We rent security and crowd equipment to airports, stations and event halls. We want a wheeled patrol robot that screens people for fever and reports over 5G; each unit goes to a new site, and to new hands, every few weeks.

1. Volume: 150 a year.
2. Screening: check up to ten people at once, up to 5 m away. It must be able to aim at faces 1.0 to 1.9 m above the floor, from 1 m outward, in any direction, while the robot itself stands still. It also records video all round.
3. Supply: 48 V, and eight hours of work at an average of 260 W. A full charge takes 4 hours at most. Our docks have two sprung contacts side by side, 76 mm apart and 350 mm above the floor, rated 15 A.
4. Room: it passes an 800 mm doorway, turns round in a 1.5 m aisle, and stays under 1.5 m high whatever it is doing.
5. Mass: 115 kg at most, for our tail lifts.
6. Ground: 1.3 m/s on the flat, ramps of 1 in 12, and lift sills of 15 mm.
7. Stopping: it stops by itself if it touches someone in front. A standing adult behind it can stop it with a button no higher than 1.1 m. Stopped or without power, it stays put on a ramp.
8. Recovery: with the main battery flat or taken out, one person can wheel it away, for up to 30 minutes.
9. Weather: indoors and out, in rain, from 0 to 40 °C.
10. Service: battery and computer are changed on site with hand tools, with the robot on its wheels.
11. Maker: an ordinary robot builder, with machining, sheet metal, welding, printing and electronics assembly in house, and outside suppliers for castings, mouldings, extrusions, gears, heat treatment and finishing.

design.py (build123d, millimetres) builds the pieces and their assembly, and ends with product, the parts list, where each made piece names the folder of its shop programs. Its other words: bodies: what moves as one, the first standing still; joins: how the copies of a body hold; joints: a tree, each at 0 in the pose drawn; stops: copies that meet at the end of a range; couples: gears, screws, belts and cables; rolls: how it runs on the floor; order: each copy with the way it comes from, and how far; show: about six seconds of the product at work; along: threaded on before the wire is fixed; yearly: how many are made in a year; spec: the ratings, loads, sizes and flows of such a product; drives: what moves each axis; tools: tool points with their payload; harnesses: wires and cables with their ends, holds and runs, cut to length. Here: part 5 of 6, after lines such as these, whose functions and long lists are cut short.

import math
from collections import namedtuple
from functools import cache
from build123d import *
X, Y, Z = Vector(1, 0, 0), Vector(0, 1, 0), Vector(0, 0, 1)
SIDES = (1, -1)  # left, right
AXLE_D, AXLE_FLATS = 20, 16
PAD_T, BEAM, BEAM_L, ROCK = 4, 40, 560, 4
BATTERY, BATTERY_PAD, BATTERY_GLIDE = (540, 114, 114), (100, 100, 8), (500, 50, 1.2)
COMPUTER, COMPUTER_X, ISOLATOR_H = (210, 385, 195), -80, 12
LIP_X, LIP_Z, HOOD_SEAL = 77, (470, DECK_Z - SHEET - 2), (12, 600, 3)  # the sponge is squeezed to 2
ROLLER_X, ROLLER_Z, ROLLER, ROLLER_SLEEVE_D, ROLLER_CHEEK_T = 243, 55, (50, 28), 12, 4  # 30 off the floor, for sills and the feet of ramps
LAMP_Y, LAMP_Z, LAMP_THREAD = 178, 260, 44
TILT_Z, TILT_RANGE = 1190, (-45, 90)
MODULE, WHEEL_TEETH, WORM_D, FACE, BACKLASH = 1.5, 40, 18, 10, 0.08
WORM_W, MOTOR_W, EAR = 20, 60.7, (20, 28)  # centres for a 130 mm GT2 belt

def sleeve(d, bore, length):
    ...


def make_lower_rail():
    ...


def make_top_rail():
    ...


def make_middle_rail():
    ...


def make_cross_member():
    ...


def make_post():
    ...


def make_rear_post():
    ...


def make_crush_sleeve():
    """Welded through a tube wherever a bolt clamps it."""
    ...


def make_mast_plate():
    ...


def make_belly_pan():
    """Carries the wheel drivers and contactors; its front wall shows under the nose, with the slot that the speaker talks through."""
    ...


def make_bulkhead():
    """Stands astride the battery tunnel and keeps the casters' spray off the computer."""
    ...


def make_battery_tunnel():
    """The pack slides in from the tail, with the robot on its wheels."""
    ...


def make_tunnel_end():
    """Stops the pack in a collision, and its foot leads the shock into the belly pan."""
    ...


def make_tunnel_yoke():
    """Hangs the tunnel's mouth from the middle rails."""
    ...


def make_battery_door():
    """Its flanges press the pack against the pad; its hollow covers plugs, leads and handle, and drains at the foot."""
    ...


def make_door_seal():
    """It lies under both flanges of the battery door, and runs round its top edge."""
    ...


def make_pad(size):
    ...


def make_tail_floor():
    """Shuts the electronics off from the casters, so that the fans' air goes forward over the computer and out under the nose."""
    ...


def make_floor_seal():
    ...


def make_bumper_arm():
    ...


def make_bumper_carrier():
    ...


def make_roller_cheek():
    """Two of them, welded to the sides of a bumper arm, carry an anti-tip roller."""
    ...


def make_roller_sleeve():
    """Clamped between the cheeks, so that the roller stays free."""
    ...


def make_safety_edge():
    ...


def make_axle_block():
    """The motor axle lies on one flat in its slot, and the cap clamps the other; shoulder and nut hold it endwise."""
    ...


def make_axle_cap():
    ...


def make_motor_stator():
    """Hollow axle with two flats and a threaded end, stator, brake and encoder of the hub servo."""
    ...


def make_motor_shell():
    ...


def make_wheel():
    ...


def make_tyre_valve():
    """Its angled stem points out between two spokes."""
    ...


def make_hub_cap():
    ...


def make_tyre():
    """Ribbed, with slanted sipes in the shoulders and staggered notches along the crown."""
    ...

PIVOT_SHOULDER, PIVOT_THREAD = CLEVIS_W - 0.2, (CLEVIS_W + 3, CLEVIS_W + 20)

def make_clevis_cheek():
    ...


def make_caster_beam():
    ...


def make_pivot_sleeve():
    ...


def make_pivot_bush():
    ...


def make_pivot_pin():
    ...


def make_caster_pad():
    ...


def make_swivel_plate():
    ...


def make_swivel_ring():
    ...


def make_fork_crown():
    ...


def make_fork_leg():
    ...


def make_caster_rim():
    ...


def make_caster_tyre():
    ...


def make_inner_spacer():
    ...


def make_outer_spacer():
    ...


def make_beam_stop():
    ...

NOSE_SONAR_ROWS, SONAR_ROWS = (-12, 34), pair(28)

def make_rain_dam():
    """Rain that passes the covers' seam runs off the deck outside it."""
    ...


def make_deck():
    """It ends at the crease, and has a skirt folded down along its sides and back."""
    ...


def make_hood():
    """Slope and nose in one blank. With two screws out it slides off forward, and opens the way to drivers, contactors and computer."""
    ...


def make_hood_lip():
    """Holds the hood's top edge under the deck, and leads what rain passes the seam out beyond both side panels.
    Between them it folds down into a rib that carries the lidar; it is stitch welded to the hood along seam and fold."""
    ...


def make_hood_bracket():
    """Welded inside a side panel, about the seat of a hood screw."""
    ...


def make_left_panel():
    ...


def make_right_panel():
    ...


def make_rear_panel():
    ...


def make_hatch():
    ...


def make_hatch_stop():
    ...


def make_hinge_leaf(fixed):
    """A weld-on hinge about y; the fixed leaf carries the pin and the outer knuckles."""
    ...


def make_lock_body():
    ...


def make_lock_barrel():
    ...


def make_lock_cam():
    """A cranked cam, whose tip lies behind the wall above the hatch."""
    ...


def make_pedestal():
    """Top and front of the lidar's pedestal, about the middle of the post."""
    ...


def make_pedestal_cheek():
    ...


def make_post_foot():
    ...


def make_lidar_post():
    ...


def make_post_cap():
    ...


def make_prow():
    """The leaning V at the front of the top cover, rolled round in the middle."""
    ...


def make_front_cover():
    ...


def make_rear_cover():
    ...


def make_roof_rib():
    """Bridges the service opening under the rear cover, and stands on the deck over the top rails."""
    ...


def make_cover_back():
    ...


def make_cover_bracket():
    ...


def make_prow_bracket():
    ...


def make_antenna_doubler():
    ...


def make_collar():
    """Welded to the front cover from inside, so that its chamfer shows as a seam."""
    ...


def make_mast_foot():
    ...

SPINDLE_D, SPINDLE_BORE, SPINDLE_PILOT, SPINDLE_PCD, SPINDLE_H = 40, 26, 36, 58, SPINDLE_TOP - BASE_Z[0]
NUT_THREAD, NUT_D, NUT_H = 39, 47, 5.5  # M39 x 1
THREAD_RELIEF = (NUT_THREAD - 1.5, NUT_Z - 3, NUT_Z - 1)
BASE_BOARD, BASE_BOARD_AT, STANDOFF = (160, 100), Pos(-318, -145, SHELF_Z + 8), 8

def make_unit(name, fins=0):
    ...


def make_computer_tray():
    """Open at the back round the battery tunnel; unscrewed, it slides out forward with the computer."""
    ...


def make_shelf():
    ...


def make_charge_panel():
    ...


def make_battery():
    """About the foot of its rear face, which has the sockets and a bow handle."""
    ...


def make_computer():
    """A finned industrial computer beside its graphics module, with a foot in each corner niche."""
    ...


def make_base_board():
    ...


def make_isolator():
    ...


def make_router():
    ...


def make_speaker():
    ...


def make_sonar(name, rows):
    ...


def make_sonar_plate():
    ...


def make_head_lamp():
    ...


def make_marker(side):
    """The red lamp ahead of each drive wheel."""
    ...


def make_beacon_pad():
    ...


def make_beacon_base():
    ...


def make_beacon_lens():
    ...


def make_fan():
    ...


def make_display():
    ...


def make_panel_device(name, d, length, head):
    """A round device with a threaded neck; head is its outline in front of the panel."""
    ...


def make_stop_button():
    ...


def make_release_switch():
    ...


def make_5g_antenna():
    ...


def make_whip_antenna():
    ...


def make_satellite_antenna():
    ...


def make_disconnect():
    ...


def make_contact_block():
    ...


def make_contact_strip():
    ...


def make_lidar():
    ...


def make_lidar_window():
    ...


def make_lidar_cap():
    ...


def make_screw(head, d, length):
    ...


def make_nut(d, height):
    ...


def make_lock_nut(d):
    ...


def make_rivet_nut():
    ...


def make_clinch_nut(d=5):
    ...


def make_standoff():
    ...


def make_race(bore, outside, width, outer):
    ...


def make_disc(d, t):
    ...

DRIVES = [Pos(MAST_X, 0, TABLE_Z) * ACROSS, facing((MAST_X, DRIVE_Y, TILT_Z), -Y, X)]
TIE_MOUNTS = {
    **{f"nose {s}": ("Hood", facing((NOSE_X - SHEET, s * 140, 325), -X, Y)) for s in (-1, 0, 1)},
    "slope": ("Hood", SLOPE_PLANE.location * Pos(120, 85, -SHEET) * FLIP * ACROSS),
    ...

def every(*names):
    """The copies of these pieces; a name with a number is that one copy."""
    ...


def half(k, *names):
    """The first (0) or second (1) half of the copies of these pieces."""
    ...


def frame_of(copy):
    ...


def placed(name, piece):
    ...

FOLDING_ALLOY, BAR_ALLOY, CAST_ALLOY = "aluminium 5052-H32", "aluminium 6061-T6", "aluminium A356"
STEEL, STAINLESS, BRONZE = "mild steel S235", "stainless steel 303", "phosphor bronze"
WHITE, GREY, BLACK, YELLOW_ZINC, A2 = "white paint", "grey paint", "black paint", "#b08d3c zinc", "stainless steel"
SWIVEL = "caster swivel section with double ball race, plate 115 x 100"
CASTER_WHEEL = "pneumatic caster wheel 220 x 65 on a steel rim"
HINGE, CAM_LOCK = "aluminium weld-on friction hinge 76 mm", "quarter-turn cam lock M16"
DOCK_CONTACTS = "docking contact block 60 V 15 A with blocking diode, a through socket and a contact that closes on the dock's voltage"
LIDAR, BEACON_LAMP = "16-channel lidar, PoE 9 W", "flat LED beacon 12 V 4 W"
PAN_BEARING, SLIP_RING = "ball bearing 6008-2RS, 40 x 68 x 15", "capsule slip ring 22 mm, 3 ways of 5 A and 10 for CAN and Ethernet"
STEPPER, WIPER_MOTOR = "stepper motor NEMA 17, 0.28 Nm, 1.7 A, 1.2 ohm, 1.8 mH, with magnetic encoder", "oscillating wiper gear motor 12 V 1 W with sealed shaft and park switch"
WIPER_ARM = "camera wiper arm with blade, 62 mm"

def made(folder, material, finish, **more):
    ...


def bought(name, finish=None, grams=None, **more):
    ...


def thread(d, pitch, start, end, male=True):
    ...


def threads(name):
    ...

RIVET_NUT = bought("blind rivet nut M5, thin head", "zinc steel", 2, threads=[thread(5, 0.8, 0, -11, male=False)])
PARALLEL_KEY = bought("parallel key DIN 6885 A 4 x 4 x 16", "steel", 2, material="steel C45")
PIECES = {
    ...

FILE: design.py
    "Pivot sleeve": made("pivot_sleeve", STEEL, BLACK),
    "Caster pad": made("caster_pad", STEEL, BLACK),
    "Pivot bush": made("pivot_bush", BRONZE, "bronze"),
    "Pivot pin": made("pivot_pin", STAINLESS, "stainless steel", threads=[thread(12, 1.75, *PIVOT_THREAD)]),
    "Pivot nut": bought("ISO7040 M12"),
    "Pivot washer": bought("ISO7089 M12"),
    "Stop insert": RIVET_NUT,
    "Beam stop": bought("rubber buffer 20 x 15 with M5 stud", "black rubber", 12, material="rubber NR", threads=[thread(5, 0.8, 0, -10)]),
    "Swivel plate": bought(SWIVEL, YELLOW_ZINC, 520),
    "Swivel ring": bought(SWIVEL, YELLOW_ZINC, 280, threads=threads("Swivel ring")),
    "Caster bolt": bought("ISO4017 M10x25", A2),
    "Caster nut": bought("ISO7040 M10"),
    "Fork crown": made("fork_crown", STEEL, YELLOW_ZINC),
    "Fork leg": made("fork_leg", STEEL, YELLOW_ZINC),
    "Fork screw": bought("ISO10642 M8x16", A2),
    "Caster rim": bought(CASTER_WHEEL, YELLOW_ZINC, 420),
    "Caster tyre": bought(CASTER_WHEEL, "black rubber", 600, material="rubber NR"),
    "Caster outer race": bought("BEARING 6201"),
    "Caster inner race": bought("BEARING 6201"),
    "Inner spacer": made("inner_spacer", STAINLESS, "stainless steel"),
    "Outer spacer": made("outer_spacer", STAINLESS, "stainless steel"),
    "Caster axle": bought("ISO4017 M12x100", A2),
    "Caster axle nut": bought("ISO7040 M12"),
    # supply and electronics
    "Battery": bought("lithium-ion battery pack 48 V 50 Ah in a sealed case, with handle, protection board with shunt, charge gauge and isolated RS485 port, thermistor, thermal fuse and a charge port fused at 20 A behind a blocking diode", "#27476e plastic", 15000),
    "Battery glide": bought("self-adhesive polyester felt strip 500 x 50 x 1.2", "#3a3a3a felt", 8, material="felt"),
    "Speaker": bought("active speaker bar 12 V 7 W with microphone and USB audio, behind a membrane", "black plastic", 450, threads=threads("Speaker")),
    "Speaker screw": bought("ISO7380 M4x10", A2),
    "Computer tray": made("computer_tray", FOLDING_ALLOY, "aluminium"),
    "Tray screw": bought("ISO7380 M5x12", A2),
    "Shelf": made("shelf", FOLDING_ALLOY, "aluminium"),
    "Shelf screw": bought("ISO7380 M5x12", A2),
    "Wheel driver": bought("brushless servo driver 48 V 10 A with precharge, two CAN ports, switched terminator, two-channel safe torque off, forward limit input, brake chopper and resistor", BLACK, 330),
    "Main fuse": bought("MIDI fuse 30 A 58 V in its holder", "#b02820 plastic", 60),
    "Breaker block": bought("electronic circuit breaker block 58 V with minus bar, 15, 5, 3 and 3 A, reset by switching off", "black plastic", 170),
    "Contactor": bought("DC contactor 50 A 72 V, coil 24 V 2 W with suppressor", "dark grey plastic", 150),
    "Converter 24V": bought("DC converter 48 V to 24 V 8 A", "aluminium", 280),
    "Converter 12V": bought("DC converter 48 V to 12 V 6 A", "aluminium", 260),
    "Fuse block": bought("blade fuse block 32 V with minus bar and lid, fuses 2 A and 1 A", "black plastic", 45),
    "Standby battery": bought("lithium-ion standby battery 24 V 0.8 Ah with 24 V charger, protection board, thermistor and 2 A fuse", "#27476e plastic", 210),
    "Safety relay": bought("configurable safety relay 24 V: two two-channel stop inputs with manual reset, 8k2 edge input with timed muting, four interlock inputs, force-guided 3 A contacts, three signal contacts", "#e0b81c plastic", 260),
    "Ethernet switch": bought("10-port PoE Ethernet switch with booster, 24 to 57 V in, 54 V at the ports", "dark grey paint", 480),
    "Bay unit screw": bought("ISO4762 M4x8", A2),
    "Shelf unit screw": bought("ISO4762 M4x8", A2),
    "Isolator": bought("anti-vibration mount 18 x 12, M4 stud and M4 socket", "black rubber", 10, threads=[thread(4, 0.7, 0, 6, male=False), thread(4, 0.7, ISOLATOR_H, ISOLATOR_H + 10)]),
    "Isolator screw": bought("ISO10642 M4x8", A2),
    "Computer": bought("industrial computer with graphics module, 24 V 110 W", "#54595f paint", 6500),
    "Computer nut": bought("ISO10511 M4"),
    "Base board": made("base_board", "FR4", "green"),
    "Standoff": bought("hexagon spacer M3 x 8, male and female", "brass", 2, threads=[thread(3, 0.5, 0, -5), thread(3, 0.5, STANDOFF, 2, male=False)]),
    "Board screw": bought("ISO7380 M3x6", A2),
    "Charge panel": made("charge_panel", FOLDING_ALLOY, BLACK),
    "Charge socket": bought("panel charge socket M22, 60 V 15 A, with a pilot contact that the plug opens", "black plastic", 30, threads=[thread(22, 1, 0, -14)]),
    "Reset button": bought("push button 16 mm, normally open, 24 V", "blue plastic", 12, threads=[thread(16, 1, 0, -14)]),
    "Socket nut": bought("panel nut M22x1", "black plastic", 3, threads=[thread(22, 1, 0, 4, male=False)]),
    "Reset nut": bought("panel nut M16x1", "nickel", 5, threads=[thread(16, 1, 0, 4, male=False)]),
    # body shell
    "Deck": made("deck", FOLDING_ALLOY, WHITE),
    "Left panel": made("left_panel", FOLDING_ALLOY, WHITE),
    "Right panel": made("right_panel", FOLDING_ALLOY, WHITE),
    "Rear panel": made("rear_panel", FOLDING_ALLOY, WHITE),
    "Hood": made("hood", FOLDING_ALLOY, WHITE),
    "Hood lip": made("hood_lip", FOLDING_ALLOY, WHITE),
    "Hood seal": bought("self-adhesive EPDM sponge strip 12 x 3", "black rubber", 4, material="EPDM foam"),
    "Hood bracket": made("hood_bracket", FOLDING_ALLOY, WHITE),
    "Hood nut": bought("CLINCH M5"),
    "Hood screw": bought("ISO7380 M5x10", A2),
    "Pedestal": made("pedestal", FOLDING_ALLOY, WHITE),
    "Pedestal cheek": made("pedestal_cheek", FOLDING_ALLOY, WHITE),
    "Pedestal nut": bought("CLINCH M5"),
    "Cover bracket": made("cover_bracket", FOLDING_ALLOY, WHITE),
    "Prow bracket": made("prow_bracket", FOLDING_ALLOY, WHITE),
    "Cover nut": bought("CLINCH M5"),
    "Deck screw": bought("ISO7380 M5x10", A2),
    "Hatch": made("hatch", FOLDING_ALLOY, WHITE),
    "Hatch stop": made("hatch_stop", FOLDING_ALLOY, WHITE),
    "Rain dam": bought("self-adhesive rubber strip 6 x 8", "black rubber", 70, material="rubber EPDM"),
    "Fixed leaf": bought(HINGE, GREY, 9, material=FOLDING_ALLOY),
    "Hatch leaf": bought(HINGE, GREY, 7, material=FOLDING_ALLOY),
    "Lock body": bought(CAM_LOCK, "chrome", 18, threads=[thread(16, 1, 0, -12)]),
    "Lock barrel": bought(CAM_LOCK, "chrome", 12, threads=[thread(4, 0.7, -14, -6, male=False)]),
    "Lock cam": bought("cranked cam 38 mm for a cam lock", "zinc steel", 10),
    "Cam screw": bought("ISO7380 M4x6", A2),
    "Lock nut": bought("panel nut M16x1", "nickel", 5, threads=[thread(16, 1, 0, 4, male=False)]),
    "Head lamp": bought("four-LED panel lamp 12 V 3 W", "chrome", 70, threads=[thread(LAMP_THREAD, 1.5, 0, -14)]),
    "Lamp nut": bought("panel nut M44x1.5", "black plastic", 6, threads=[thread(LAMP_THREAD, 1.5, 0, 5, male=False)]),
    "Nose sonar": bought("long-range ultrasonic sensor 12 V 0.2 W, RS485", "white plastic", 55, threads=threads("Nose sonar")),
    "Sonar plate": made("sonar_plate", FOLDING_ALLOY, WHITE),
    "Nose sonar screw": bought("ISO7380 M3x10", A2),
    "Sonar": bought("potted ultrasonic sensor 12 V 0.2 W, RS485", "white plastic", 40, threads=threads("Sonar")),
    "Sonar screw": bought("ISO7380 M3x8", A2),
    "Display": bought("battery display 12 V 0.3 W, RS485, self-adhesive bezel", "#3a4488 plastic", 45),
    "Fan": bought("inlet fan 80 x 25 with filter, 12 V 2 W", "black plastic", 85, threads=threads("Fan")),
    "Fan screw": bought("ISO7380 M4x10", A2),
    "Stop button": bought("emergency stop button 22 mm, two normally closed contacts", "#c81e1e plastic", 55, threads=[thread(22, 1, 0, -14)]),
    "Stop nut": bought("panel nut M22x1", "black plastic", 3, threads=[thread(22, 1, 0, 4, male=False)]),
    "Release switch": bought("key switch 22 mm, two changeover contacts and one normally closed, 24 V 3 A, key captive when turned", "chrome", 45, threads=[thread(22, 1, 0, -14)]),
    "Release nut": bought("panel nut M22x1", "black plastic", 3, threads=[thread(22, 1, 0, 4, male=False)]),
    "Disconnect": bought("battery disconnect switch 60 V 100 A", "#b02820 plastic", 130, threads=threads("Disconnect")),
    "Disconnect screw": bought("ISO7380 M4x8", A2),
    "Charge contacts": bought(DOCK_CONTACTS, "black plastic", 180, threads=threads("Charge contacts")),
    "Contact strip": bought(DOCK_CONTACTS, "copper", 25),
    "Contact screw": bought("ISO7380 M4x8", A2),
    "Strip screw": bought("ISO10642 M3x8", A2),
    "Left marker": bought("red LED marker lamp 12 V 1 W, left", "#d0484a plastic", 60),
    "Right marker": bought("red LED marker lamp 12 V 1 W, right", "#d0484a plastic", 60),
    "Marker screw": bought("ISO7380 M5x12", A2),
    # lidar
    "Post foot": made("post_foot", BAR_ALLOY, WHITE),
    "Lidar post": made("lidar_post", BAR_ALLOY, WHITE),
    "Post cap": made("post_cap", BAR_ALLOY, WHITE),
    "Post screw": bought("ISO4762 M5x10", A2),
    "Post cap screw": bought("ISO7380 M3x10", A2),
    "Lidar dowel": bought("ISO2338 4x12"),
    "Lidar": bought(LIDAR, "dark grey paint", 300, threads=[thread(6.35, 1.27, 0, 9, male=False)]),
    "Lidar window": bought(LIDAR, "#0b1c2a plastic", 400),
    "Lidar cap": bought(LIDAR, WHITE, 140),
    "Lidar screw": bought("socket screw 1/4-20 x 3/4", "stainless steel", 7, threads=[thread(6.35, 1.27, 0, -19)]),
    # top covers
    "Front cover": made("front_cover", FOLDING_ALLOY, WHITE),
    "Prow": made("prow", FOLDING_ALLOY, WHITE),
    "Rear cover": made("rear_cover", FOLDING_ALLOY, WHITE),
    "Cover back": made("cover_back", FOLDING_ALLOY, WHITE),
    "Roof rib": made("roof_rib", FOLDING_ALLOY, WHITE),
    "Collar": made("collar", BAR_ALLOY, WHITE),
    "Cover screw": bought("ISO7380 M5x8", A2),
    "Beacon base": bought(BEACON_LAMP, "chrome", 160, threads=threads("Beacon base")),
    "Beacon pad": bought(BEACON_LAMP, "black rubber", 20, material="rubber EPDM"),
    "Red lens": bought(BEACON_LAMP, "#b3161c plastic", 70),
    "Blue lens": bought(BEACON_LAMP, "#1c2f94 plastic", 70),
    "Beacon screw": bought("ISO7380 M4x8", A2),
    "5G antenna": bought("low-profile 5G antenna 70 x 55 with sealed M16 stud", "white plastic", 120, threads=[thread(16, 1, 0, -12)]),
    "Satellite antenna": bought("GNSS antenna with M16 stud", "white plastic", 160, threads=[thread(16, 1, 0, -12)]),
    "Whip antenna": bought("whip antenna 2.4 GHz with M16 stud", "black plastic", 30, threads=[thread(16, 1, 0, -12)]),
    "Antenna doubler": made("antenna_doubler", FOLDING_ALLOY, "aluminium"),
    "Antenna nut": bought("panel nut M16x1", "nickel", 5, threads=[thread(16, 1, 0, 4, male=False)]),
    "Router": bought("5G router with GNSS receiver, PoE 6 W", BLACK, 260, threads=threads("Router")),
    "Router screw": bought("ISO7380 M4x8", A2),
    # mast
    "Mast foot": made("mast_foot", BAR_ALLOY, WHITE),
    "Mast tube": made("mast_tube", BAR_ALLOY, WHITE),
    "Mast screw": bought("ISO4762 M6x20", A2),
    "Mast seal": made("mast_seal", "rubber EPDM", "black rubber"),
    "Ring housing": made("ring_housing", BAR_ALLOY, WHITE),
    "Ring screw": bought("ISO10642 M4x8", A2),
    "Port bezel": made("port_bezel", BAR_ALLOY, BLACK),
    "Port glass": bought("coated glass window 25 x 2", "#4a4e55 glass", 2, material="glass"),
    "Mast stop button": bought("short emergency stop button 22 mm, sealed, two normally closed contacts, with lead", "#c81e1e plastic", 30, threads=[thread(22, 1, 0, -16)]),
    "Mast stop nut": bought("panel nut M22x1", "black plastic", 3, threads=[thread(22, 1, 0, 4, male=False)]),
    "Ring plate": made("ring_plate", BAR_ALLOY, WHITE),
    "Ring plate screw": bought("ISO10642 M4x20", A2),
    "Camera carrier": made("camera_carrier", "ASA", "black plastic"),
    "Carrier screw": bought("ISO7380 M4x12", A2),
    "Ring camera": bought("network board camera 38 x 38 with M12 lens, 100 degrees, PoE 2 W", "black plastic", 30),
    "Ring camera screw": bought("TAPPING 2.2x6.5"),
    # pan axis
    "Head foot": made("head_foot", BAR_ALLOY, WHITE),
    "Head washer": bought("ISO7089 M8", A2),
    "Head bolt": bought("ISO4762 M8x20", A2),
    "Pan base": made("pan_base", BAR_ALLOY, WHITE),
    "Base screw": bought("ISO10642 M4x20", A2),
    "Pan seal": bought("lip seal 120 x 140 x 7", "black rubber", 45, material="rubber NBR"),
    "Pan spindle": made("pan_spindle", STAINLESS, "stainless steel", threads=[thread(NUT_THREAD, 1, THREAD_RELIEF[2], SPINDLE_H)]),
    "Spindle screw": bought("ISO10642 M5x16", A2),
    "Pan inner race": bought(PAN_BEARING, "steel", 70),
    "Pan outer race": bought(PAN_BEARING, "steel", 120),
    "Pan spacer": made("pan_spacer", STAINLESS, "stainless steel"),
    "Turntable": made("turntable", BAR_ALLOY, "aluminium"),
    "Pan key": PARALLEL_KEY,
    "Pan wheel": made("pan_wheel", BRONZE, "bronze"),
    "Pan wheel screw": bought("ISO4026 M5x6", A2),
    "Pan nut": made("pan_nut", BRONZE, "bronze", threads=[thread(NUT_THREAD, 1, 0, NUT_H, male=False)]),
    "Slip ring": bought(SLIP_RING, "black plastic", 35),
    "Slip ring rotor": bought(SLIP_RING, "black plastic", 10),
    "Slip ring screw": bought("ISO7380 M3x8", A2),
    "Board carrier": made("board_carrier", "PA12", "black plastic"),
    "Board carrier screw": bought("ISO7380 M4x10", A2),
    "Head board": made("head_board", "FR4", "green"),
    "Head board screw": bought("TAPPING 2.9x9.5"),
    "Centre housing": made("centre_housing", CAST_ALLOY, WHITE),
    "Band screw": bought("ISO10642 M4x16", WHITE),
    # worm drives: pan, then tilt
    "Motor block": made("motor_block", BAR_ALLOY, "aluminium"),
    "Worm block": made("worm_block", BAR_ALLOY, "aluminium"),
    "Block screw": bought("ISO7380 M4x12", A2),
    "Block dowel": bought("ISO2338 3x12"),
    "Worm": made("worm", "steel C45", "steel"),
    "Worm inner race": bought("BEARING 626"),
    "Worm outer race": bought("BEARING 626"),
    "Stepper": bought(STEPPER, BLACK, 200, threads=threads("Stepper")),
    "Stepper rotor": bought(STEPPER, "steel", 60),
    "Stepper screw": bought("ISO7380 M3x12", A2),
    "Motor pulley": bought("GT2 pulley, 16 teeth, bore 5", "aluminium", 5, threads=threads("Motor pulley")),
    "Worm pulley": bought("GT2 pulley without flanges, 32 teeth, bore 6", "aluminium", 10, threads=threads("Worm pulley")),
    "Motor pulley screw": bought("ISO4026 M3x4", A2),
    "Worm pulley screw": bought("ISO4026 M3x4", A2),
    "Belt": bought("toothed belt GT2 130 x 6", "black rubber", 2, material="rubber CR"),
    "Home switch": bought("slotted optical switch 3.3 V", "black plastic", 5),
    "Home switch screw": bought("ISO7380 M3x8", A2),
    # tilt axis
    "Drive cap": made("drive_cap", BAR_ALLOY, WHITE),
    "Stop cap": made("stop_cap", BAR_ALLOY, WHITE),
    "Cap screw": bought("ISO10642 M3x12", A2),
    "Tilt seal": bought("lip seal 24 x 35 x 7", "black rubber", 8, material="rubber NBR"),
    "Tilt inner race": bought("BEARING 6005"),
    "Tilt outer race": bought("BEARING 6005"),
    "Tilt shaft": made("tilt_shaft", STAINLESS, "stainless steel"),
    "Wire plug": made("wire_plug", "rubber EPDM", "black rubber"),
    "Tilt key": PARALLEL_KEY,
    "Tilt wheel": made("tilt_wheel", BRONZE, "bronze"),
    "Tilt wheel screw": bought("ISO4026 M5x6", A2),

    "Pod hub": made("pod_hub", BAR_ALLOY, WHITE),
    "Flange O-ring": bought("ORING 30x2", "black rubber", material="rubber EPDM"),
    "Shaft O-ring": bought("ORING 20x2.5", "black rubber", material="rubber EPDM"),
    "Stop pin": bought("ISO2338 4x8"),
    "Hub screw": bought("ISO10642 M4x12", A2),
    "Hub set screw": bought("ISO4026 M5x6", A2),
    "Circlip": bought("circlip DIN 471 20 x 1.2", "blackened steel", 1.3, material="spring steel", flexible=True),
    # pods: the left one is thermal
    "Pod": made("pod", "aluminium 6063-T6", WHITE),
    "Pod gasket": made("pod_gasket", "rubber EPDM", "black rubber"),
    "Thermal bezel": made("thermal_bezel", BAR_ALLOY, WHITE),
    "Camera bezel": made("camera_bezel", BAR_ALLOY, WHITE),
    "Bezel screw": bought("ISO10642 M3x16", A2),
    "Thermal mask": made("thermal_mask", "acrylic", "black plastic"),
    "Camera mask": made("camera_mask", "acrylic", "black plastic"),
    "Thermal window": bought("germanium window 50 x 3", "#15161a glass", 31, material="glass"),
    "Camera window": bought("coated glass window 50 x 3", "clear", 15, material="glass"),
    "Sled": made("sled", FOLDING_ALLOY, "aluminium"),
    "Sled screw": bought("ISO7380 M3x8", A2),
    "Thermal core": bought("radiometric thermal network camera 384 x 288, 12 V 3 W", BLACK, 220, threads=threads("Thermal core")),
    "Zoom camera": bought("network zoom block camera, 12 V 5 W", BLACK, 280, threads=threads("Zoom camera")),
    "Camera screw": bought("ISO7380 M3x6", A2),
    "Wiper motor": bought(WIPER_MOTOR, "steel", 25, threads=threads("Wiper motor")),
    "Wiper shaft": bought(WIPER_MOTOR, "steel", 3),
    "Wiper": bought(WIPER_ARM, "stainless steel", 5),
    "Wiper blade": bought(WIPER_ARM, "black rubber", 1, material="rubber EPDM"),
    "Wiper screw": bought("ISO10642 M3x16", A2),
    "Pod cap": made("pod_cap", BAR_ALLOY, WHITE),
    "Pod cap screw": bought("ISO10642 M3x12", A2),
    "Left shield": made("left_shield", FOLDING_ALLOY, WHITE),
    "Right shield": made("right_shield", FOLDING_ALLOY, WHITE),
    "Shield screw": bought("ISO7380 M3x8", A2),
    # cable fittings
    "Tie mount": bought("self-adhesive cable tie mount 19 x 19", "black plastic", 1, material="PA6"),
    "Trunk grommet": bought("split rubber cable bush 26 x 9", "black rubber", 5, material="rubber EPDM"),
    "Floor grommet": bought("rubber grommet 20 x 9", "black rubber", 2, material="rubber EPDM"),
    "Data grommet": bought("split rubber grommet 12 for a 3 mm cable", "black rubber", 1, material="rubber EPDM"),
    "Deck grommet": bought("rubber grommet 20 x 8", "black rubber", 2, material="rubber EPDM"),
    "Lidar grommet": bought("rubber grommet 20 for a 4.5 mm cable", "black rubber", 3, material="rubber EPDM"),
}


# ---------------------------------------------------------------- bodies, joins and joints
def joined(how, pieces, *hosts):
    """Joins the copies of a piece to their hosts, shared out evenly."""
    copies, hosts = every(pieces), every(*hosts)
    return [[copy, hosts[k * len(hosts) // len(copies)], how] for k, copy in enumerate(copies)]


def hinge(name, carrier, body, copy, **more):
    """A hinge on the z axis of a copy."""
    return {"name": name, "type": "hinge", "on": carrier, "moves": body, "at": frame_of(copy).origin, "axis": frame_of(copy).z_dir, **more}


BODIES = {
    "chassis": [],
    "beam": every("Caster beam", "Pivot sleeve", "Pivot bush", "Caster pad", "Swivel plate", "Caster bolt", "Caster nut"),
    "hatch": every("Hatch", "Hatch leaf", "Lock body", "Lock nut"),
    "lock": every("Lock barrel", "Lock cam", "Cam screw"),
    "head": every("Turntable", "Pan outer race", "Slip ring rotor", "Board carrier", "Board carrier screw", "Head board", "Head board screw", "Centre housing", "Band screw", "Motor block", "Worm block", "Block screw", "Block dowel",
                  "Worm outer race", "Stepper", "Stepper screw", "Belt", "Home switch", "Home switch screw", "Drive cap", "Stop cap", "Cap screw", "Tilt seal", "Tilt outer race"),
    "pods": every("Tilt shaft", "Wire plug", "Tilt inner race", "Tilt wheel", "Tilt wheel screw", "Pod hub", "Stop pin", "Hub screw", "Hub set screw", "Tilt key", "Circlip", "Flange O-ring", "Shaft O-ring", "Pod", "Pod gasket", "Thermal bezel", "Camera bezel", "Bezel screw", "Thermal mask", "Camera mask",
                  "Thermal window", "Camera window", "Sled", "Sled screw", "Thermal core", "Zoom camera", "Camera screw", "Wiper motor", "Wiper screw", "Pod cap", "Pod cap screw", "Left shield", "Right shield", "Shield screw"),
    "wiper": every("Wiper shaft", "Wiper", "Wiper blade"),
}
JOINTS = [
    hinge("beam", "chassis", "beam", "Pivot sleeve-1", axis=X, range=[-ROCK, ROCK], holds_by="load"),  # it follows uneven ground
    hinge("pan", "chassis", "head", "Turntable-1"),
    hinge("tilt", "head", "pods", "Tilt shaft-1", axis=-Y, range=TILT_RANGE),
    hinge("wiper", "pods", "wiper", "Wiper shaft-1", range=[-116, 0]),
    hinge("hatch", "chassis", "hatch", "Fixed leaf-1", axis=-Z, range=[0, 85], after={"lock": 90}, holds_by=["Fixed leaf-1", "Hatch leaf-1"]),
    hinge("lock", "hatch", "lock", "Lock barrel-1", range=[0, 90], holds_by=["Lock body-1", "Lock barrel-1"]),
]
DRIVEN = [{"joint": "wiper", "by": ["Wiper motor-1", "Wiper shaft-1"], "rated": 0.05, "peak": 0.15, "speed": 180}]
COUPLES, ROLLING = [], []
# Through 20:1 a hub servo gives 5 Nm an ampere at the wheel: 24 Nm at 4.8 A. Its driver is limited to 6 A, so that the casters stay down.
for k, side in enumerate(("left", "right")):
    n = k + 1
    BODIES[f"{side} wheel"] = half(k, "Motor shell", "Wheel", "Tyre", "Tyre valve", "Valve nut", "Wheel bolt", "Hub cap")
    BODIES[f"{side} fork"] = half(k, "Fork crown", "Fork leg", "Swivel ring", "Fork screw", "Caster inner race", "Inner spacer", "Outer spacer", "Caster axle", "Caster axle nut")
    BODIES[f"{side} caster"] = half(k, "Caster rim", "Caster tyre", "Caster outer race")
    BODIES[f"{side} roller"] = [f"Tip roller-{n}"]
    JOINTS += [hinge(f"{side} wheel", "chassis", f"{side} wheel", f"Wheel-{n}", axis=Y), hinge(f"{side} swivel", "beam", f"{side} fork", f"Swivel ring-{n}"), hinge(f"{side} caster", f"{side} fork", f"{side} caster", f"Caster rim-{n}", axis=Y),
               hinge(f"{side} roller", "chassis", f"{side} roller", f"Tip roller-{n}", axis=Y)]
    DRIVEN.append({"joint": f"{side} wheel", "by": half(k, "Motor stator", "Motor shell"), "rated": 24, "peak": 30, "speed": 420, "brake": True})
    ROLLING += [[f"{side} wheel", f"Tyre-{n}"], [f"{side} caster", f"Caster tyre-{n}"]]
# On 12 V a stepper keeps 0.14 Nm at 800 rpm and gives 0.22 Nm slowly: 4.5 and 7 Nm through 2:1 and 40:1 at 40 % efficiency.
for k, (axis, way, rated, speed) in enumerate((("pan", -1, 3, 60), ("tilt", 1, 2, 40))):
    n = k + 1
    BODIES[f"{axis} worm"] = half(k, "Worm", "Worm inner race", "Worm pulley", "Worm pulley screw")
    BODIES[f"{axis} rotor"] = half(k, "Stepper rotor", "Motor pulley", "Motor pulley screw")
    JOINTS += [hinge(f"{axis} worm", "head", f"{axis} worm", f"Worm-{n}"), hinge(f"{axis} rotor", "head", f"{axis} rotor", f"Stepper rotor-{n}")]
    COUPLES += [{"follows": f"{axis} worm", "drive": axis, "ratio": way * WHEEL_TEETH, "between": [f"Worm-{n}", f"{axis.title()} wheel-1"]},
                {"follows": f"{axis} rotor", "drive": f"{axis} worm", "between": half(k, "Motor pulley", "Worm pulley"), "belt": f"Belt-{n}"}]
    DRIVEN.append({"joint": axis, "by": half(k, "Stepper", "Stepper rotor"), "rated": rated, "peak": 6, "speed": speed})

# Screws without a lock nut take thread locker, worms run in grease, and the flanges of post, ring and head are bedded in soft sealant; none is drawn
JOINS = [
    # MAG welds of the steel frame, beam and bumper
    *joined("weld", "Post", "Lower rail", "Lower rail"), *joined("weld", "Post", "Top rail", "Top rail"), *joined("weld", "Post", "Cross member-1", "Cross member-2"),
    *joined("weld", "Middle rail", "Post-3", "Post-4"), *joined("weld", "Middle rail", "Cross member-3"), *joined("weld", "Rear post", "Middle rail"), *joined("weld", "Rear post", "Top rail"),
    *joined("weld", "Top rail", "Mast plate"), *joined("weld", "Clevis cheek", "Cross member-3"), *joined("weld", "Bumper arm", "Bumper carrier"), *joined("weld", "Roller cheek", "Bumper arm"),
    *joined("weld", "Pivot sleeve", "Caster beam"), *joined("weld", "Caster pad", "Caster beam"), *joined("weld", "Fork leg", "Fork crown"),
    *joined("weld", "Crush sleeve", *sorted(every("Lower rail") * 2), "Bumper arm"),
    # TIG welds of the aluminium shell, covers, mast, post and battery tunnel, ground flush outside
    *[join for name in ("Left panel", "Right panel", "Rear panel", "Cover bracket", "Prow bracket") for join in joined("weld", name, "Deck")],
    *[join for name in ("Hood lip", "Pedestal", "Pedestal cheek") for join in joined("weld", name, "Hood")],
    *joined("weld", "Left panel", "Rear panel"), *joined("weld", "Right panel", "Rear panel"), *joined("weld", "Pedestal cheek", "Pedestal"), *joined("weld", "Fixed leaf", "Left panel"), *joined("weld", "Hatch leaf", "Hatch"),
    *joined("weld", "Hatch stop", "Left panel"), *joined("weld", "Hood bracket", "Left panel", "Right panel"),
    *joined("weld", "Prow", "Front cover"), *joined("weld", "Collar", "Front cover"), *joined("weld", "Cover back", "Rear cover"), *joined("weld", "Roof rib", "Rear cover"),
    *joined("weld", "Mast tube", "Mast foot"), *joined("weld", "Lidar post", "Post foot"),
    *[join for name in ("Bulkhead", "Tunnel end", "Tunnel yoke") for join in joined("weld", name, "Battery tunnel")],
    # rivet nuts and self-clinching nuts
    *joined("crimp", "Pan insert", "Lower rail"), *joined("crimp", "Marker insert", "Lower rail"), *joined("crimp", "Deck insert", "Top rail"), *joined("crimp", "Shelf insert", "Middle rail"), *joined("crimp", "Floor insert", "Middle rail"),
    *joined("crimp", "Tray insert", "Cross member-1", "Cross member-2"), *joined("crimp", "Stop insert", "Cross member-3"), *joined("crimp", "Bulkhead insert", "Post-3", "Post-4"),
    *joined("press", "Unit nut", "Belly pan"), *joined("press", "Tunnel nut", "Belly pan"), *joined("press", "Trap nut", "Tunnel yoke"), *joined("press", "Pedestal nut", "Pedestal"), *joined("press", "Cover nut", "Cover bracket", "Prow bracket"),
    *joined("press", "Hood nut", "Hood bracket"),
    # each tyre is levered into the rim's well, and its air holds the beads on their seats
    *joined("press", "Tyre", "Wheel"),
    # bushes, bearings, seals and pins; k5 journals, m6 pins, seal jackets and the wiper's hub are drawn at nominal size
    *joined("press", "Pivot bush", "Pivot sleeve"), *joined("press", "Caster outer race", "Caster rim"), *joined("press", "Hub cap", "Wheel"),
    *joined("press", "Pan outer race", "Turntable"), *joined("press", "Pan inner race", "Pan spindle"), *joined("press", "Pan seal", "Pan base"),
    *joined("press", "Tilt outer race-1", "Drive cap"), *joined("press", "Tilt seal", "Drive cap", "Stop cap"), *joined("press", "Tilt inner race", "Tilt shaft"),
    *joined("press", "Worm outer race", "Motor block-1", "Worm block-1", "Motor block-2", "Worm block-2"), *joined("press", "Worm inner race", "Worm"),
    *joined("press", "Block dowel", "Turntable", "Drive cap"), *joined("press", "Lidar dowel", "Post cap"), *joined("press", "Stop pin", "Pod hub-2"), *joined("press", "Wiper", "Wiper shaft"), *joined("press", "Mast seal", "Mast tube"),
    # cable fittings; a grommet's groove also catches on its wall
    *joined("press", "Wire plug", "Tilt shaft"), *joined("press", "Trunk grommet", "Pan spindle"),
    *joined("glue", "Tie mount", *[host for host, _ in TIE_MOUNTS.values()]), *joined("press", "Floor grommet", "Tail floor"), *joined("press", "Data grommet", "Tail floor"),
    *joined("press", "Deck grommet", "Deck"), *joined("press", "Lidar grommet", "Lidar post"),
    # windows are bedded in sealant; masks, display and dam are on tape, so a mask peels off its bezel's screws
    *joined("glue", "Rain dam", "Deck"), *joined("glue", "Mast seal-2", "Deck"), *joined("glue", "Battery pad", "Tunnel end"), *joined("glue", "Battery glide", "Battery"),
    *joined("glue", "Door seal", "Battery door"), *joined("glue", "Floor seal", "Tail floor"), *joined("glue", "Hood seal", "Hood lip"),
    *joined("glue", "Port bezel", "Ring housing"), *joined("glue", "Port glass", "Port bezel"), *joined("glue", "Display", "Right panel"),
    *[[f"{pod} {part}-1", f"{pod} bezel-1", "glue"] for pod in ("Thermal", "Camera") for part in ("mask", "window")],
]


# ---------------------------------------------------------------- order of assembly
def put(way, travel, *names):
    return [{"put": every(*names), "from": way, "travel": travel}]


def fit(*names, travel=30, way=1):
    """Steps that bring copies in along their own z axes, those that come from one side together."""
    steps = {}
    for copy in every(*names):
        steps.setdefault(tuple(round(v, 5) + 0 for v in frame_of(copy).z_dir * way), []).append(copy)
    return [{"put": copies, "from": side, "travel": travel} for side, copies in steps.items()]


def in_turn(*names, **how):
    return [step for name in names for step in fit(name, **how)]


def singly(*names, **how):
    return in_turn(*every(*names), **how)


def from_the_side(name, lift, inward=0):
    """Steps for copies that come in through the open sides of the frame and are then lowered."""
    return [{"put": half(k, name), "path": [move for move in (Y * -s * inward, Z * lift, Y * s * 250) if move.length]} for k, s in enumerate(SIDES)]


def mounts_on(*hosts):
    return [f"Tie mount-{k + 1}" for k, (piece, _) in enumerate(TIE_MOUNTS.values()) if piece.partition("-")[0] in hosts]


def group(name, first, steps, way, travel):
    return [{"group": name, "steps": [{"put": every(first)}, *steps]}, {"put": [f"@{name}"], "from": way, "travel": travel}]


def caster_steps(k):
    n, out = k + 1, Y * SIDES[k]
    bearing = lambda j: fit(f"Caster outer race-{2 * k + j}", f"Caster inner race-{2 * k + j}")
    fork = group(f"fork {n}", f"Fork crown-{n}", put(-Z, 30, *half(k, "Fork leg")), -Z, 40)
    wheel = [{"group": f"caster wheel {n}", "steps": [{"put": half(k, "Caster rim", "Caster tyre")}, *bearing(2), *put(out, 60, f"Inner spacer-{n}"), *bearing(1), *fit(*half(k, "Outer spacer"))]}, *put(-Z, 150, f"@caster wheel {n}")]
    return [*put(-Z, 40, *half(k, "Swivel ring", "Swivel plate")), {"put": half(k, "Caster bolt"), "path": [Z * 28, out * 130]}, *fit(*half(k, "Caster nut")), *fork, *fit(*half(k, "Fork screw")),
            *wheel, *fit(f"Caster axle-{n}", travel=110), *fit(f"Caster axle nut-{n}")]


def wheel_steps(k):
    """The cap is pressed into the bare wheel, whose hub lies on an anvil; the wheel bolts pass beside it."""
    n = k + 1
    steps = [*fit(f"Hub cap-{n}"), *fit(f"Tyre valve-{n}", travel=12, way=-1), *in_turn(f"Valve nut-{n}", f"Tyre-{n}", travel=110)]
    return group(f"wheel {n}", f"Wheel-{n}", steps, Y * SIDES[k], 110)


def worm_drive_steps(k):
    n, face = k + 1, Plane(DRIVES[k])
    bearing = lambda j: (f"Worm outer race-{2 * k + j}", f"Worm inner race-{2 * k + j}")
    steps = [*fit(*bearing(1), way=-1), *fit(f"Worm-{n}", way=-1, travel=50), *fit(*bearing(2)), *put(-face.x_dir, 20, f"Worm block-{n}"), *fit(*half(k, "Stepper", "Stepper rotor"), way=-1, travel=90), *fit(*half(k, "Stepper screw"))]
    belt = group(f"belt {n}", f"Belt-{n}", [{"put": [f"Motor pulley-{n}"], "path": [face.z_dir * (WORM_W - MOTOR_W), face.x_dir * 20]}], face.x_dir, 30)
    return [*put(-face.x_dir, 20, f"Home switch-{n}"), *fit(*half(k, "Home switch screw")), *group(f"worm drive {n}", f"Motor block-{n}", steps, face.y_dir, 60), *fit(*half(k, "Block dowel"), travel=14),
            *fit(*half(k, "Block screw"), travel=14), *fit(f"Worm pulley-{n}"), *belt, *fit(*half(k, "Motor pulley screw", "Worm pulley screw"), travel=6)]


def pod_steps(k):
    n, out, pod, camera = k + 1, Y * SIDES[k], ("Thermal", "Camera")[k], ("Thermal core", "Zoom camera")[k]
    wiper = [*put(-X, 40, "Wiper motor", "Wiper shaft"), *fit("Wiper screw")] if k else []
    front = [*put(-X, 20, f"Sled-{n}"), *fit(*half(k, "Sled screw")), *wiper, *put(-X, 100, camera), *fit(*half(k, "Camera screw"))]
    steps = [*put(-out, 30, f"Flange O-ring-{n}"), *put(-out, 30, f"Pod hub-{n}"), *fit(*half(k, "Hub screw")), *(fit("Stop pin") if k else []), *put(Z, 110, ("Left shield", "Right shield")[k]), *fit(*half(k, "Shield screw"))]
    return [*fit(f"Shaft O-ring-{n}"), *fit(f"Tilt key-{n + 1}"), *group(f"pod {n}", f"Pod-{n}", steps, out, 40), *fit(f"Hub set screw-{n}"), {"put": [f"Circlip-{n}"], "path": [out * 20, X * 100]}, *fit(f"Pod gasket-{n}"),
            *group(f"pod front {n}", f"{pod} bezel", front, X, 150), *fit(*half(k, "Bezel screw")), *in_turn(f"{pod} mask", f"{pod} window")]


FRAME_STEPS = [
    {"put": ["Lower rail-1"]}, *put(Z, 30, "Post-1", "Post-3"), *put(-Y, 30, "Cross member-1", "Cross member-2"), *put(-Y, 30, "Post-2", "Post-4"), *put(-Z, 30, "Lower rail-2"), *put(-Z, 40, *every("Crush sleeve")[:8]), *put(-X, 30, "Middle rail"),
    *put(Z, 40, "Cross member-3"), *put(-Z, 30, "Clevis cheek"), *put(Z, 30, "Rear post"), *put(Z, 30, "Top rail"), *put(Z, 30, "Mast plate"), *fit(*mounts_on("Mast plate", "Post", "Top rail", "Cross member")),
    *fit("Pan insert", "Marker insert", "Deck insert", "Bulkhead insert", "Stop insert"), *in_turn("Shelf insert", "Floor insert", "Tray insert"),
    *group("tail floor", "Tail floor", [{"put": ["Floor seal-1"], "in_place": "wound"}, *fit("Floor grommet", "Data grommet", *mounts_on("Tail floor"))], -Z, 240), *fit("Floor screw"), *singly("Beam stop"),
]
TUNNEL_STEPS = [*put(Z, 130, "Bulkhead"), *group("yoke", "Tunnel yoke", fit("Trap nut"), Z, 130), *put(X, 20, "Tunnel end"), *fit("Battery pad", travel=560)]
PAN_STEPS = [*fit("Unit nut", "Tunnel nut"), *put(Z, 100, "Speaker"), *fit("Speaker screw", *mounts_on("Speaker")), *fit("Wheel driver", "Contactor"), *fit("Bay unit screw"), *fit(*mounts_on("Belly pan"))]
# The cheeks are welded to the arms before the bumper is painted and its rubber edge is fitted.
ROLLER_STEPS = [
    *put(Y, 30, "Roller cheek-1", "Roller cheek-3"), *put(-Y, 30, "Roller cheek-2", "Roller cheek-4"), *[step for n in (1, 2) for step in group(f"roller {n}", f"Tip roller-{n}", fit(f"Roller sleeve-{n}", travel=40), -Z, 80)],
    *fit("Roller bolt", travel=60), *fit("Roller nut"),
]
RUNNING_GEAR_STEPS = [
    *group("beam", "Caster beam", [*put(X, 60, "Pivot sleeve"), *put(-Z, 20, "Caster pad"), *fit("Pivot bush")], -Z, 80), *put(X, 90, "Pivot pin"), *in_turn("Pivot washer", "Pivot nut"),
    *group("tunnel", "Battery tunnel", TUNNEL_STEPS, -Z, 240), *fit("Bulkhead screw", "Yoke screw"), *group("belly pan", "Belly pan", PAN_STEPS, -Z, 120), *from_the_side("Pan screw", 130, 30), *fit("Tunnel screw"),
    *caster_steps(0), *caster_steps(1),
    *singly("Axle block", travel=140), *fit("Block bolt", travel=50),
    *fit("Motor stator", "Motor shell", travel=70), *from_the_side("Axle cap", 130), *from_the_side("Clamp screw", 130), *from_the_side("Axle nut", 130, 20),
    *group("bumper", "Bumper carrier", [*put(-X, 40, "Bumper arm"), *put(Z, 40, *every("Crush sleeve")[8:]), *put(X, 20, "Safety edge"), *fit("Edge screw"), *ROLLER_STEPS], -Z, 70), *fit("Arm bolt", travel=75), *fit("Arm nut"),
]
ELECTRICS_STEPS = [
    *group("computer", "Computer tray", [*in_turn("Isolator", "Isolator screw", "Computer"), *fit("Computer nut", travel=200)], X, 450), *singly("Tray screw"),
    *put(Y, 500, "Shelf"), *in_turn("Shelf screw", "Standoff", "Base board", "Board screw"), *put(Z, 20, "Main fuse", "Breaker block", "Converter 24V", "Converter 12V", "Fuse block", "Standby battery", "Safety relay", "Ethernet switch", "Charge panel"),
    *fit("Shelf unit screw"), *singly(*mounts_on("Shelf", "Ethernet switch"), travel=70), *in_turn("Charge socket", "Socket nut"),
]
LOCK_STEPS = [*fit("Lock body", "Lock barrel"), *fit("Lock nut"), *put(-Y, 20, "Lock cam"), *fit("Cam screw")]
SHELL_STEPS = [
    *put(-Z, 60, "Left panel", "Right panel"), *put(-Z, 260, "Rear panel"),
    *[step for n in (1, 2) for step in group(f"hood bracket {n}", f"Hood bracket-{n}", fit(f"Hood nut-{n}"), X, 40)],
    *put(Z, 30, "Cover bracket", "Prow bracket"), *group("hatch", "Hatch", put(-Y, 20, "Fixed leaf", "Hatch leaf"), -Y, 30), *put(-Y, 30, "Hatch stop"),
    *fit("Cover nut", travel=8),  # pressed into the brackets before these are welded on
    *LOCK_STEPS, *fit("Rain dam", "Mast seal-2", "Deck grommet"), *fit(*mounts_on("Deck")),
    *in_turn("Charge contacts", "Contact strip", "Strip screw", "Display", "Contact screw"), *fit("Stop button", "Reset button", "Release switch", travel=50), *fit("Stop nut", "Reset nut", "Release nut", travel=50),
    *singly("Sonar", "Fan", way=-1), {"put": ["Disconnect-1"], "path": [X * 80, Z * 200]}, *fit("Sonar screw", "Fan screw", "Disconnect screw"),
]
HOOD_STEPS = [
    *put(-Z, 30, "Hood lip"), *put(Z, 60, "Pedestal cheek"), *group("pedestal", "Pedestal", fit("Pedestal nut"), Z, 30), *fit("Hood seal"), *fit(*mounts_on("Hood")),
    *in_turn("Head lamp", "Lamp nut"), *singly("Nose sonar", way=-1), *in_turn("Sonar plate", "Nose sonar screw"),
    *group("lidar", "Post foot", [*in_turn("Lidar post", "Lidar grommet"), *group("lidar head", "Post cap", [*fit("Lidar dowel"), *fit("Lidar", "Lidar window", "Lidar cap"), *fit("Lidar screw")], Z, 30), *fit("Post cap screw")], Z, 40),
    *singly("Post screw"),
]
# For service the hood comes off with its lidar, after two screws and two plugs; the computer then slides out forward on its tray.
BODY_STEPS = [
    *group("shell", "Deck", SHELL_STEPS, Z, 400), *in_turn("Deck screw", "Left marker", "Right marker", "Marker screw"),
    *wheel_steps(0), *wheel_steps(1), *fit("Wheel bolt"),
    *group("hood", "Hood", HOOD_STEPS, X, 180), *fit("Hood screw"), *group("front cover", "Front cover", [*put(-Z, 80, "Prow"), *fit("Collar")], Z, 90), *fit(*half(0, "Cover screw"), travel=12),
    *group("mast", "Mast foot", fit("Mast tube"), Z, 150), *fit("Mast screw", travel=420), *fit("Mast seal-1", travel=280), *fit("Ring housing", travel=40), *in_turn("Ring screw", "Port bezel", "Port glass", travel=15),
    *in_turn("Mast stop button", "Mast stop nut"),
    *group("ring cameras", "Ring plate", [*put(-Z, 20, "Camera carrier"), *put(-Z, 30, *mounts_on("Camera carrier")), *in_turn("Carrier screw", "Ring camera", "Ring camera screw")], Z, 120), *fit("Ring plate screw"),
]
# No ring is pressed through its balls: a sleeve drives the second inner ring onto the bare shaft, and backs the first through the empty seal seat.
# The stop cap then slides over its outer ring by hand, and each lip seal goes in last, from outside.
SHAFT_GROUP_STEPS = [*put(-Y, 60, "Tilt outer race-2", "Tilt inner race-2"), *fit("Tilt key-1"), *put(Y, 80, "Tilt wheel"), *fit("Tilt wheel screw", "Wire plug")]
TILT_STEPS = [*fit("Tilt outer race-1", "Tilt inner race-1"), *group("tilt shaft", "Tilt shaft", SHAFT_GROUP_STEPS, -Y, 60), *put(Y, 40, "Tilt seal-1"), *worm_drive_steps(1)]
HEAD_STEPS = [
    *in_turn("Pan spindle", "Spindle screw", "Pan base", "Base screw"), *put(Z, 20, "Pan seal"),
    *group("turntable", "Turntable", [*put(-Z, 30, "Pan outer race-1", "Pan inner race-1"), *fit("Pan spacer", travel=40), *put(Z, 30, "Pan outer race-2", "Pan inner race-2")], Z, 90),
    *fit("Pan key"), *fit("Pan wheel", travel=40), *in_turn("Pan nut", "Pan wheel screw"), *fit("Slip ring", "Slip ring rotor", travel=50), *fit("Slip ring screw"), *put(-Z, 30, "Trunk grommet"), *worm_drive_steps(0),
    *group("head board", "Board carrier", in_turn("Head board", "Head board screw"), Z, 60), *fit("Board carrier screw"), *fit("Centre housing", travel=150), *fit("Band screw"),
    *group("tilt drive", "Drive cap", TILT_STEPS, Y, 200), *put(-Y, 60, "Stop cap"), *fit("Cap screw"), *put(-Y, 40, "Tilt seal-2"),
    *pod_steps(0), *pod_steps(1), *fit("Wiper", "Wiper blade"), *fit(*half(1, "Pod gasket")), *in_turn("Pod cap", "Pod cap screw"),
]
REAR_COVER_STEPS = [
    *put(-Z, 80, "Cover back", "Roof rib"), *fit("Beacon base", "Beacon pad", "Red lens", "Blue lens"), *fit("Beacon screw"),
    *fit("5G antenna", "Satellite antenna", "Whip antenna"), *put(-Z, 30, "Antenna doubler"), *fit("Antenna nut"), *put(-Z, 30, "Router", *mounts_on("Rear cover")), *fit("Router screw"),
]
ORDER = [
    *FRAME_STEPS, *RUNNING_GEAR_STEPS, *ELECTRICS_STEPS, *BODY_STEPS, *group("head", "Head foot", HEAD_STEPS, Z, 60), *singly("Head washer", "Head bolt", travel=25),
    *group("rear cover", "Rear cover", REAR_COVER_STEPS, Z, 80), *fit(*half(1, "Cover screw")),
    *group("battery", "Battery", fit("Battery glide"), -X, 620), {"group": "door", "steps": [{"put": ["Battery door-1"]}, *put(Z, 240, "Door seal")]},
    {"put": ["@door"], "path": [-Z * 90, -X * 100]}, *fit("Trap screw"),
]

if __name__ == "__main__":
    assembly = Compound(children=[
        *placed("Lower rail", make_lower_rail()),  # Lower rail
        *placed("Crush sleeve", make_crush_sleeve()),  # Crush sleeve
        *placed("Post", make_post()),  # Post
        *placed("Cross member", make_cross_member()),  # Cross member
        *placed("Middle rail", make_middle_rail()),  # Middle rail
        *placed("Rear post", make_rear_post()),  # Rear post
        *placed("Top rail", make_top_rail()),  # Top rail
        *placed("Mast plate", make_mast_plate()),  # Mast plate
        *placed("Clevis cheek", make_clevis_cheek()),  # Clevis cheek
        *placed("Pan insert", make_rivet_nut()),  # Pan insert
        *placed("Marker insert", make_rivet_nut()),  # Marker insert
        *placed("Deck insert", make_rivet_nut()),  # Deck insert
        *placed("Shelf insert", make_rivet_nut()),  # Shelf insert
        *placed("Floor insert", make_rivet_nut()),  # Floor insert
        *placed("Tray insert", make_rivet_nut()),  # Tray insert
        *placed("Bulkhead insert", make_rivet_nut()),  # Bulkhead insert
        *placed("Belly pan", make_belly_pan()),  # Belly pan
        *placed("Unit nut", make_clinch_nut(4)),  # Unit nut
        *placed("Trap nut", make_clinch_nut()),  # Trap nut
        *placed("Trap screw", make_screw("button", 5, 10)),  # Trap screw
        *placed("Pan screw", make_screw("button", 5, 12)),  # Pan screw
        *placed("Bulkhead", make_bulkhead()),  # Bulkhead
        *placed("Bulkhead screw", make_screw("button", 5, 10)),  # Bulkhead screw
        *placed("Tail floor", make_tail_floor()),  # Tail floor
        *placed("Floor seal", make_floor_seal()),  # Floor seal
        *placed("Floor screw", make_screw("button", 5, 10)),  # Floor screw
        *placed("Battery tunnel", make_battery_tunnel()),  # Battery tunnel
        *placed("Tunnel end", make_tunnel_end()),  # Tunnel end
        *placed("Tunnel yoke", make_tunnel_yoke()),  # Tunnel yoke
        *placed("Yoke screw", make_screw("button", 5, 16)),  # Yoke screw
        *placed("Tunnel nut", make_clinch_nut()),  # Tunnel nut
        *placed("Tunnel screw", make_screw("button", 5, 8)),  # Tunnel screw
        *placed("Battery pad", make_pad(BATTERY_PAD)),  # Battery pad
        *placed("Battery door", make_battery_door()),  # Battery door
        *placed("Door seal", make_door_seal()),  # Door seal
        *placed("Bumper arm", make_bumper_arm()),  # Bumper arm
        *placed("Bumper carrier", make_bumper_carrier()),  # Bumper carrier
        *placed("Safety edge", make_safety_edge()),  # Safety edge
        *placed("Edge screw", make_screw("button", 5, 10)),  # Edge screw
        *placed("Arm bolt", make_screw("hex", 8, 70)),  # Arm bolt
        *placed("Arm nut", make_lock_nut(8)),  # Arm nut
        *placed("Roller cheek", make_roller_cheek()),  # Roller cheek
        *placed("Roller sleeve", make_roller_sleeve()),  # Roller sleeve
        *placed("Tip roller", sleeve(ROLLER[0], ROLLER_SLEEVE_D + 0.2, ROLLER[1])),  # Tip roller
        *placed("Roller bolt", make_screw("hex", 8, 50)),  # Roller bolt
        *placed("Roller nut", make_lock_nut(8)),  # Roller nut
        *placed("Axle block", make_axle_block()),  # Axle block
        *placed("Block bolt", make_screw("hex", 8, 45)),  # Block bolt
        *placed("Axle cap", make_axle_cap()),  # Axle cap
        *placed("Clamp screw", make_screw("button", 8, 25)),  # Clamp screw
        *placed("Motor stator", make_motor_stator()),  # Motor stator
        *placed("Motor shell", make_motor_shell()),  # Motor shell
        *placed("Axle nut", make_nut(AXLE_D, 10)),  # Axle nut
        *placed("Wheel", make_wheel()),  # Wheel
        *placed("Tyre", make_tyre()),  # Tyre
        *placed("Tyre valve", make_tyre_valve()),  # Tyre valve
        *placed("Valve nut", make_nut(8, 5)),  # Valve nut
        *placed("Wheel bolt", make_screw("cap", 8, 20)),  # Wheel bolt
        *placed("Hub cap", make_hub_cap()),  # Hub cap
        *placed("Caster beam", make_caster_beam()),  # Caster beam
        *placed("Pivot sleeve", make_pivot_sleeve()),  # Pivot sleeve
        *placed("Caster pad", make_caster_pad()),  # Caster pad
        *placed("Pivot bush", make_pivot_bush()),  # Pivot bush
        *placed("Pivot pin", make_pivot_pin()),  # Pivot pin
        *placed("Pivot nut", make_lock_nut(12)),  # Pivot nut
        *placed("Pivot washer", sleeve(24, 13, 2.5)),  # Pivot washer
        *placed("Stop insert", make_rivet_nut()),  # Stop insert
        *placed("Beam stop", make_beam_stop()),  # Beam stop
        *placed("Swivel plate", make_swivel_plate()),  # Swivel plate
        *placed("Swivel ring", make_swivel_ring()),  # Swivel ring
        *placed("Caster bolt", make_screw("hex", 10, 25)),  # Caster bolt
        *placed("Caster nut", make_lock_nut(10)),  # Caster nut
        *placed("Fork crown", make_fork_crown()),  # Fork crown
        *placed("Fork leg", make_fork_leg()),  # Fork leg
        *placed("Fork screw", make_screw("sunk", 8, 16)),  # Fork screw
        *placed("Caster rim", make_caster_rim()),  # Caster rim
        *placed("Caster tyre", make_caster_tyre()),  # Caster tyre
        *placed("Caster outer race", make_race(12, 32, 10, True)),  # Caster outer race
        *placed("Caster inner race", make_race(12, 32, 10, False)),  # Caster inner race
        *placed("Inner spacer", make_inner_spacer()),  # Inner spacer
        *placed("Outer spacer", make_outer_spacer()),  # Outer spacer
        *placed("Caster axle", make_screw("hex", 12, 100)),  # Caster axle
        *placed("Caster axle nut", make_lock_nut(12)),  # Caster axle nut
        *placed("Battery", make_battery()),  # Battery
        *placed("Battery glide", make_pad(BATTERY_GLIDE)),  # Battery glide
        *placed("Speaker", make_speaker()),  # Speaker
        *placed("Speaker screw", make_screw("button", 4, 10)),  # Speaker screw
        *placed("Computer tray", make_computer_tray()),  # Computer tray
        *placed("Tray screw", make_screw("button", 5, 12)),  # Tray screw
        *placed("Shelf", make_shelf()),  # Shelf
        *placed("Shelf screw", make_screw("button", 5, 12)),  # Shelf screw
        *placed("Wheel driver", make_unit("Wheel driver", fins=4)),  # Wheel driver
        *placed("Main fuse", make_unit("Main fuse")),  # Main fuse
        *placed("Breaker block", make_unit("Breaker block")),  # Breaker block
        *placed("Contactor", make_unit("Contactor")),  # Contactor
        *placed("Converter 24V", make_unit("Converter 24V", fins=3)),  # Converter 24V
        *placed("Converter 12V", make_unit("Converter 12V", fins=3)),  # Converter 12V
        *placed("Fuse block", make_unit("Fuse block")),  # Fuse block
        *placed("Standby battery", make_unit("Standby battery")),  # Standby battery
        *placed("Safety relay", make_unit("Safety relay")),  # Safety relay
        *placed("Ethernet switch", make_unit("Ethernet switch")),  # Ethernet switch
        *placed("Bay unit screw", make_screw("cap", 4, 8)),  # Bay unit screw
        *placed("Shelf unit screw", make_screw("cap", 4, 8)),  # Shelf unit screw
        *placed("Isolator", make_isolator()),  # Isolator
        *placed("Isolator screw", make_screw("sunk", 4, 8)),  # Isolator screw
        *placed("Computer", make_computer()),  # Computer
        *placed("Computer nut", make_lock_nut(4)),  # Computer nut
        *placed("Base board", make_base_board()),  # Base board
        *placed("Standoff", make_standoff()),  # Standoff
        *placed("Board screw", make_screw("button", 3, 6)),  # Board screw
        *placed("Charge panel", make_charge_panel()),  # Charge panel
        *placed("Charge socket", make_panel_device("Charge socket", 22, 24, [(15, 0), (15, 3), (12, 3), (12, 16), (9, 16), (9, 6)])),  # Charge socket
        *placed("Reset button", make_panel_device("Reset button", 16, 24, [(10, 0), (10, 3), (7, 3), (7, 5)])),  # Reset button
        *placed("Socket nut", make_nut(22, 4)),  # Socket nut
        *placed("Reset nut", make_nut(16, 4)),  # Reset nut
        *placed("Deck", make_deck()),  # Deck
        *placed("Left panel", make_left_panel()),  # Left panel
        *placed("Right panel", make_right_panel()),  # Right panel
        *placed("Rear panel", make_rear_panel()),  # Rear panel
        *placed("Hood", make_hood()),  # Hood
        *placed("Hood lip", make_hood_lip()),  # Hood lip
        *placed("Hood seal", make_pad(HOOD_SEAL)),  # Hood seal
        *placed("Hood bracket", make_hood_bracket()),  # Hood bracket
        *placed("Hood nut", make_clinch_nut()),  # Hood nut
        *placed("Hood screw", make_screw("button", 5, 10)),  # Hood screw
        *placed("Pedestal", make_pedestal()),  # Pedestal
        *placed("Pedestal cheek", make_pedestal_cheek()),  # Pedestal cheek
        *placed("Pedestal nut", make_clinch_nut()),  # Pedestal nut
        *placed("Cover bracket", make_cover_bracket()),  # Cover bracket
        *placed("Prow bracket", make_prow_bracket()),  # Prow bracket
        *placed("Cover nut", make_clinch_nut()),  # Cover nut
        *placed("Deck screw", make_screw("button", 5, 10)),  # Deck screw
        *placed("Hatch", make_hatch()),  # Hatch
        *placed("Hatch stop", make_hatch_stop()),  # Hatch stop
        *placed("Rain dam", make_rain_dam()),  # Rain dam
        *placed("Fixed leaf", make_hinge_leaf(True)),  # Fixed leaf
        *placed("Hatch leaf", make_hinge_leaf(False)),  # Hatch leaf
        *placed("Lock body", make_lock_body()),  # Lock body
        *placed("Lock barrel", make_lock_barrel()),  # Lock barrel
        *placed("Lock cam", make_lock_cam()),  # Lock cam
        *placed("Cam screw", make_screw("button", 4, 6)),  # Cam screw
        *placed("Lock nut", make_nut(16, 4)),  # Lock nut
        *placed("Head lamp", make_head_lamp()),  # Head lamp
        *placed("Lamp nut", make_nut(LAMP_THREAD, 5)),  # Lamp nut
        *placed("Nose sonar", make_sonar("Nose sonar", NOSE_SONAR_ROWS)),  # Nose sonar
        *placed("Sonar plate", make_sonar_plate()),  # Sonar plate
        *placed("Nose sonar screw", make_screw("button", 3, 10)),  # Nose sonar screw
        *placed("Sonar", make_sonar("Sonar", SONAR_ROWS)),  # Sonar
        *placed("Sonar screw", make_screw("button", 3, 8)),  # Sonar screw
        *placed("Display", make_display()),  # Display
        *placed("Fan", make_fan()),  # Fan
        *placed("Fan screw", make_screw("button", 4, 10)),  # Fan screw
        *placed("Stop button", make_stop_button()),  # Stop button
        *placed("Stop nut", make_nut(22, 4)),  # Stop nut
        *placed("Release switch", make_release_switch()),  # Release switch
        *placed("Release nut", make_nut(22, 4)),  # Release nut
        *placed("Disconnect", make_disconnect()),  # Disconnect
        *placed("Disconnect screw", make_screw("button", 4, 8)),  # Disconnect screw
        *placed("Charge contacts", make_contact_block()),  # Charge contacts
        *placed("Contact strip", make_contact_strip()),  # Contact strip
        *placed("Contact screw", make_screw("button", 4, 8)),  # Contact screw
        *placed("Strip screw", make_screw("sunk", 3, 8)),  # Strip screw
        *placed("Left marker", make_marker(1)),  # Left marker
        *placed("Right marker", make_marker(-1)),  # Right marker
        *placed("Marker screw", make_screw("button", 5, 12)),  # Marker screw
        *placed("Post foot", make_post_foot()),  # Post foot
        *placed("Lidar post", make_lidar_post()),  # Lidar post
        *placed("Post cap", make_post_cap()),  # Post cap
        *placed("Post screw", make_screw("cap", 5, 10)),  # Post screw
        *placed("Post cap screw", make_screw("button", 3, 10)),  # Post cap screw
        *placed("Lidar dowel", make_disc(4, 12)),  # Lidar dowel
        *placed("Lidar", make_lidar()),  # Lidar
        *placed("Lidar window", make_lidar_window()),  # Lidar window
        *placed("Lidar cap", make_lidar_cap()),  # Lidar cap
        *placed("Lidar screw", make_screw("cap", 6.35, 19)),  # Lidar screw
        *placed("Front cover", make_front_cover()),  # Front cover
        *placed("Prow", make_prow()),  # Prow
        *placed("Rear cover", make_rear_cover()),  # Rear cover
        *placed("Cover back", make_cover_back()),  # Cover back
        *placed("Roof rib", make_roof_rib()),  # Roof rib
        *placed("Collar", make_collar()),  # Collar
        *placed("Cover screw", make_screw("button", 5, 8)),  # Cover screw
        *placed("Beacon base", make_beacon_base()),  # Beacon base
        *placed("Beacon pad", make_beacon_pad()),  # Beacon pad
        *placed("Red lens", make_beacon_lens()),  # Red lens
        *placed("Blue lens", make_beacon_lens()),  # Blue lens
        *placed("Beacon screw", make_screw("button", 4, 8)),  # Beacon screw
        *placed("5G antenna", make_5g_antenna()),  # 5G antenna
        *placed("Satellite antenna", make_satellite_antenna()),  # Satellite antenna
        *placed("Whip antenna", make_whip_antenna()),  # Whip antenna
        *placed("Antenna doubler", make_antenna_doubler()),  # Antenna doubler
        *placed("Antenna nut", make_nut(16, 4)),  # Antenna nut
        *placed("Router", make_router()),  # Router
        *placed("Router screw", make_screw("button", 4, 8)),  # Router screw
        *placed("Mast foot", make_mast_foot()),  # Mast foot
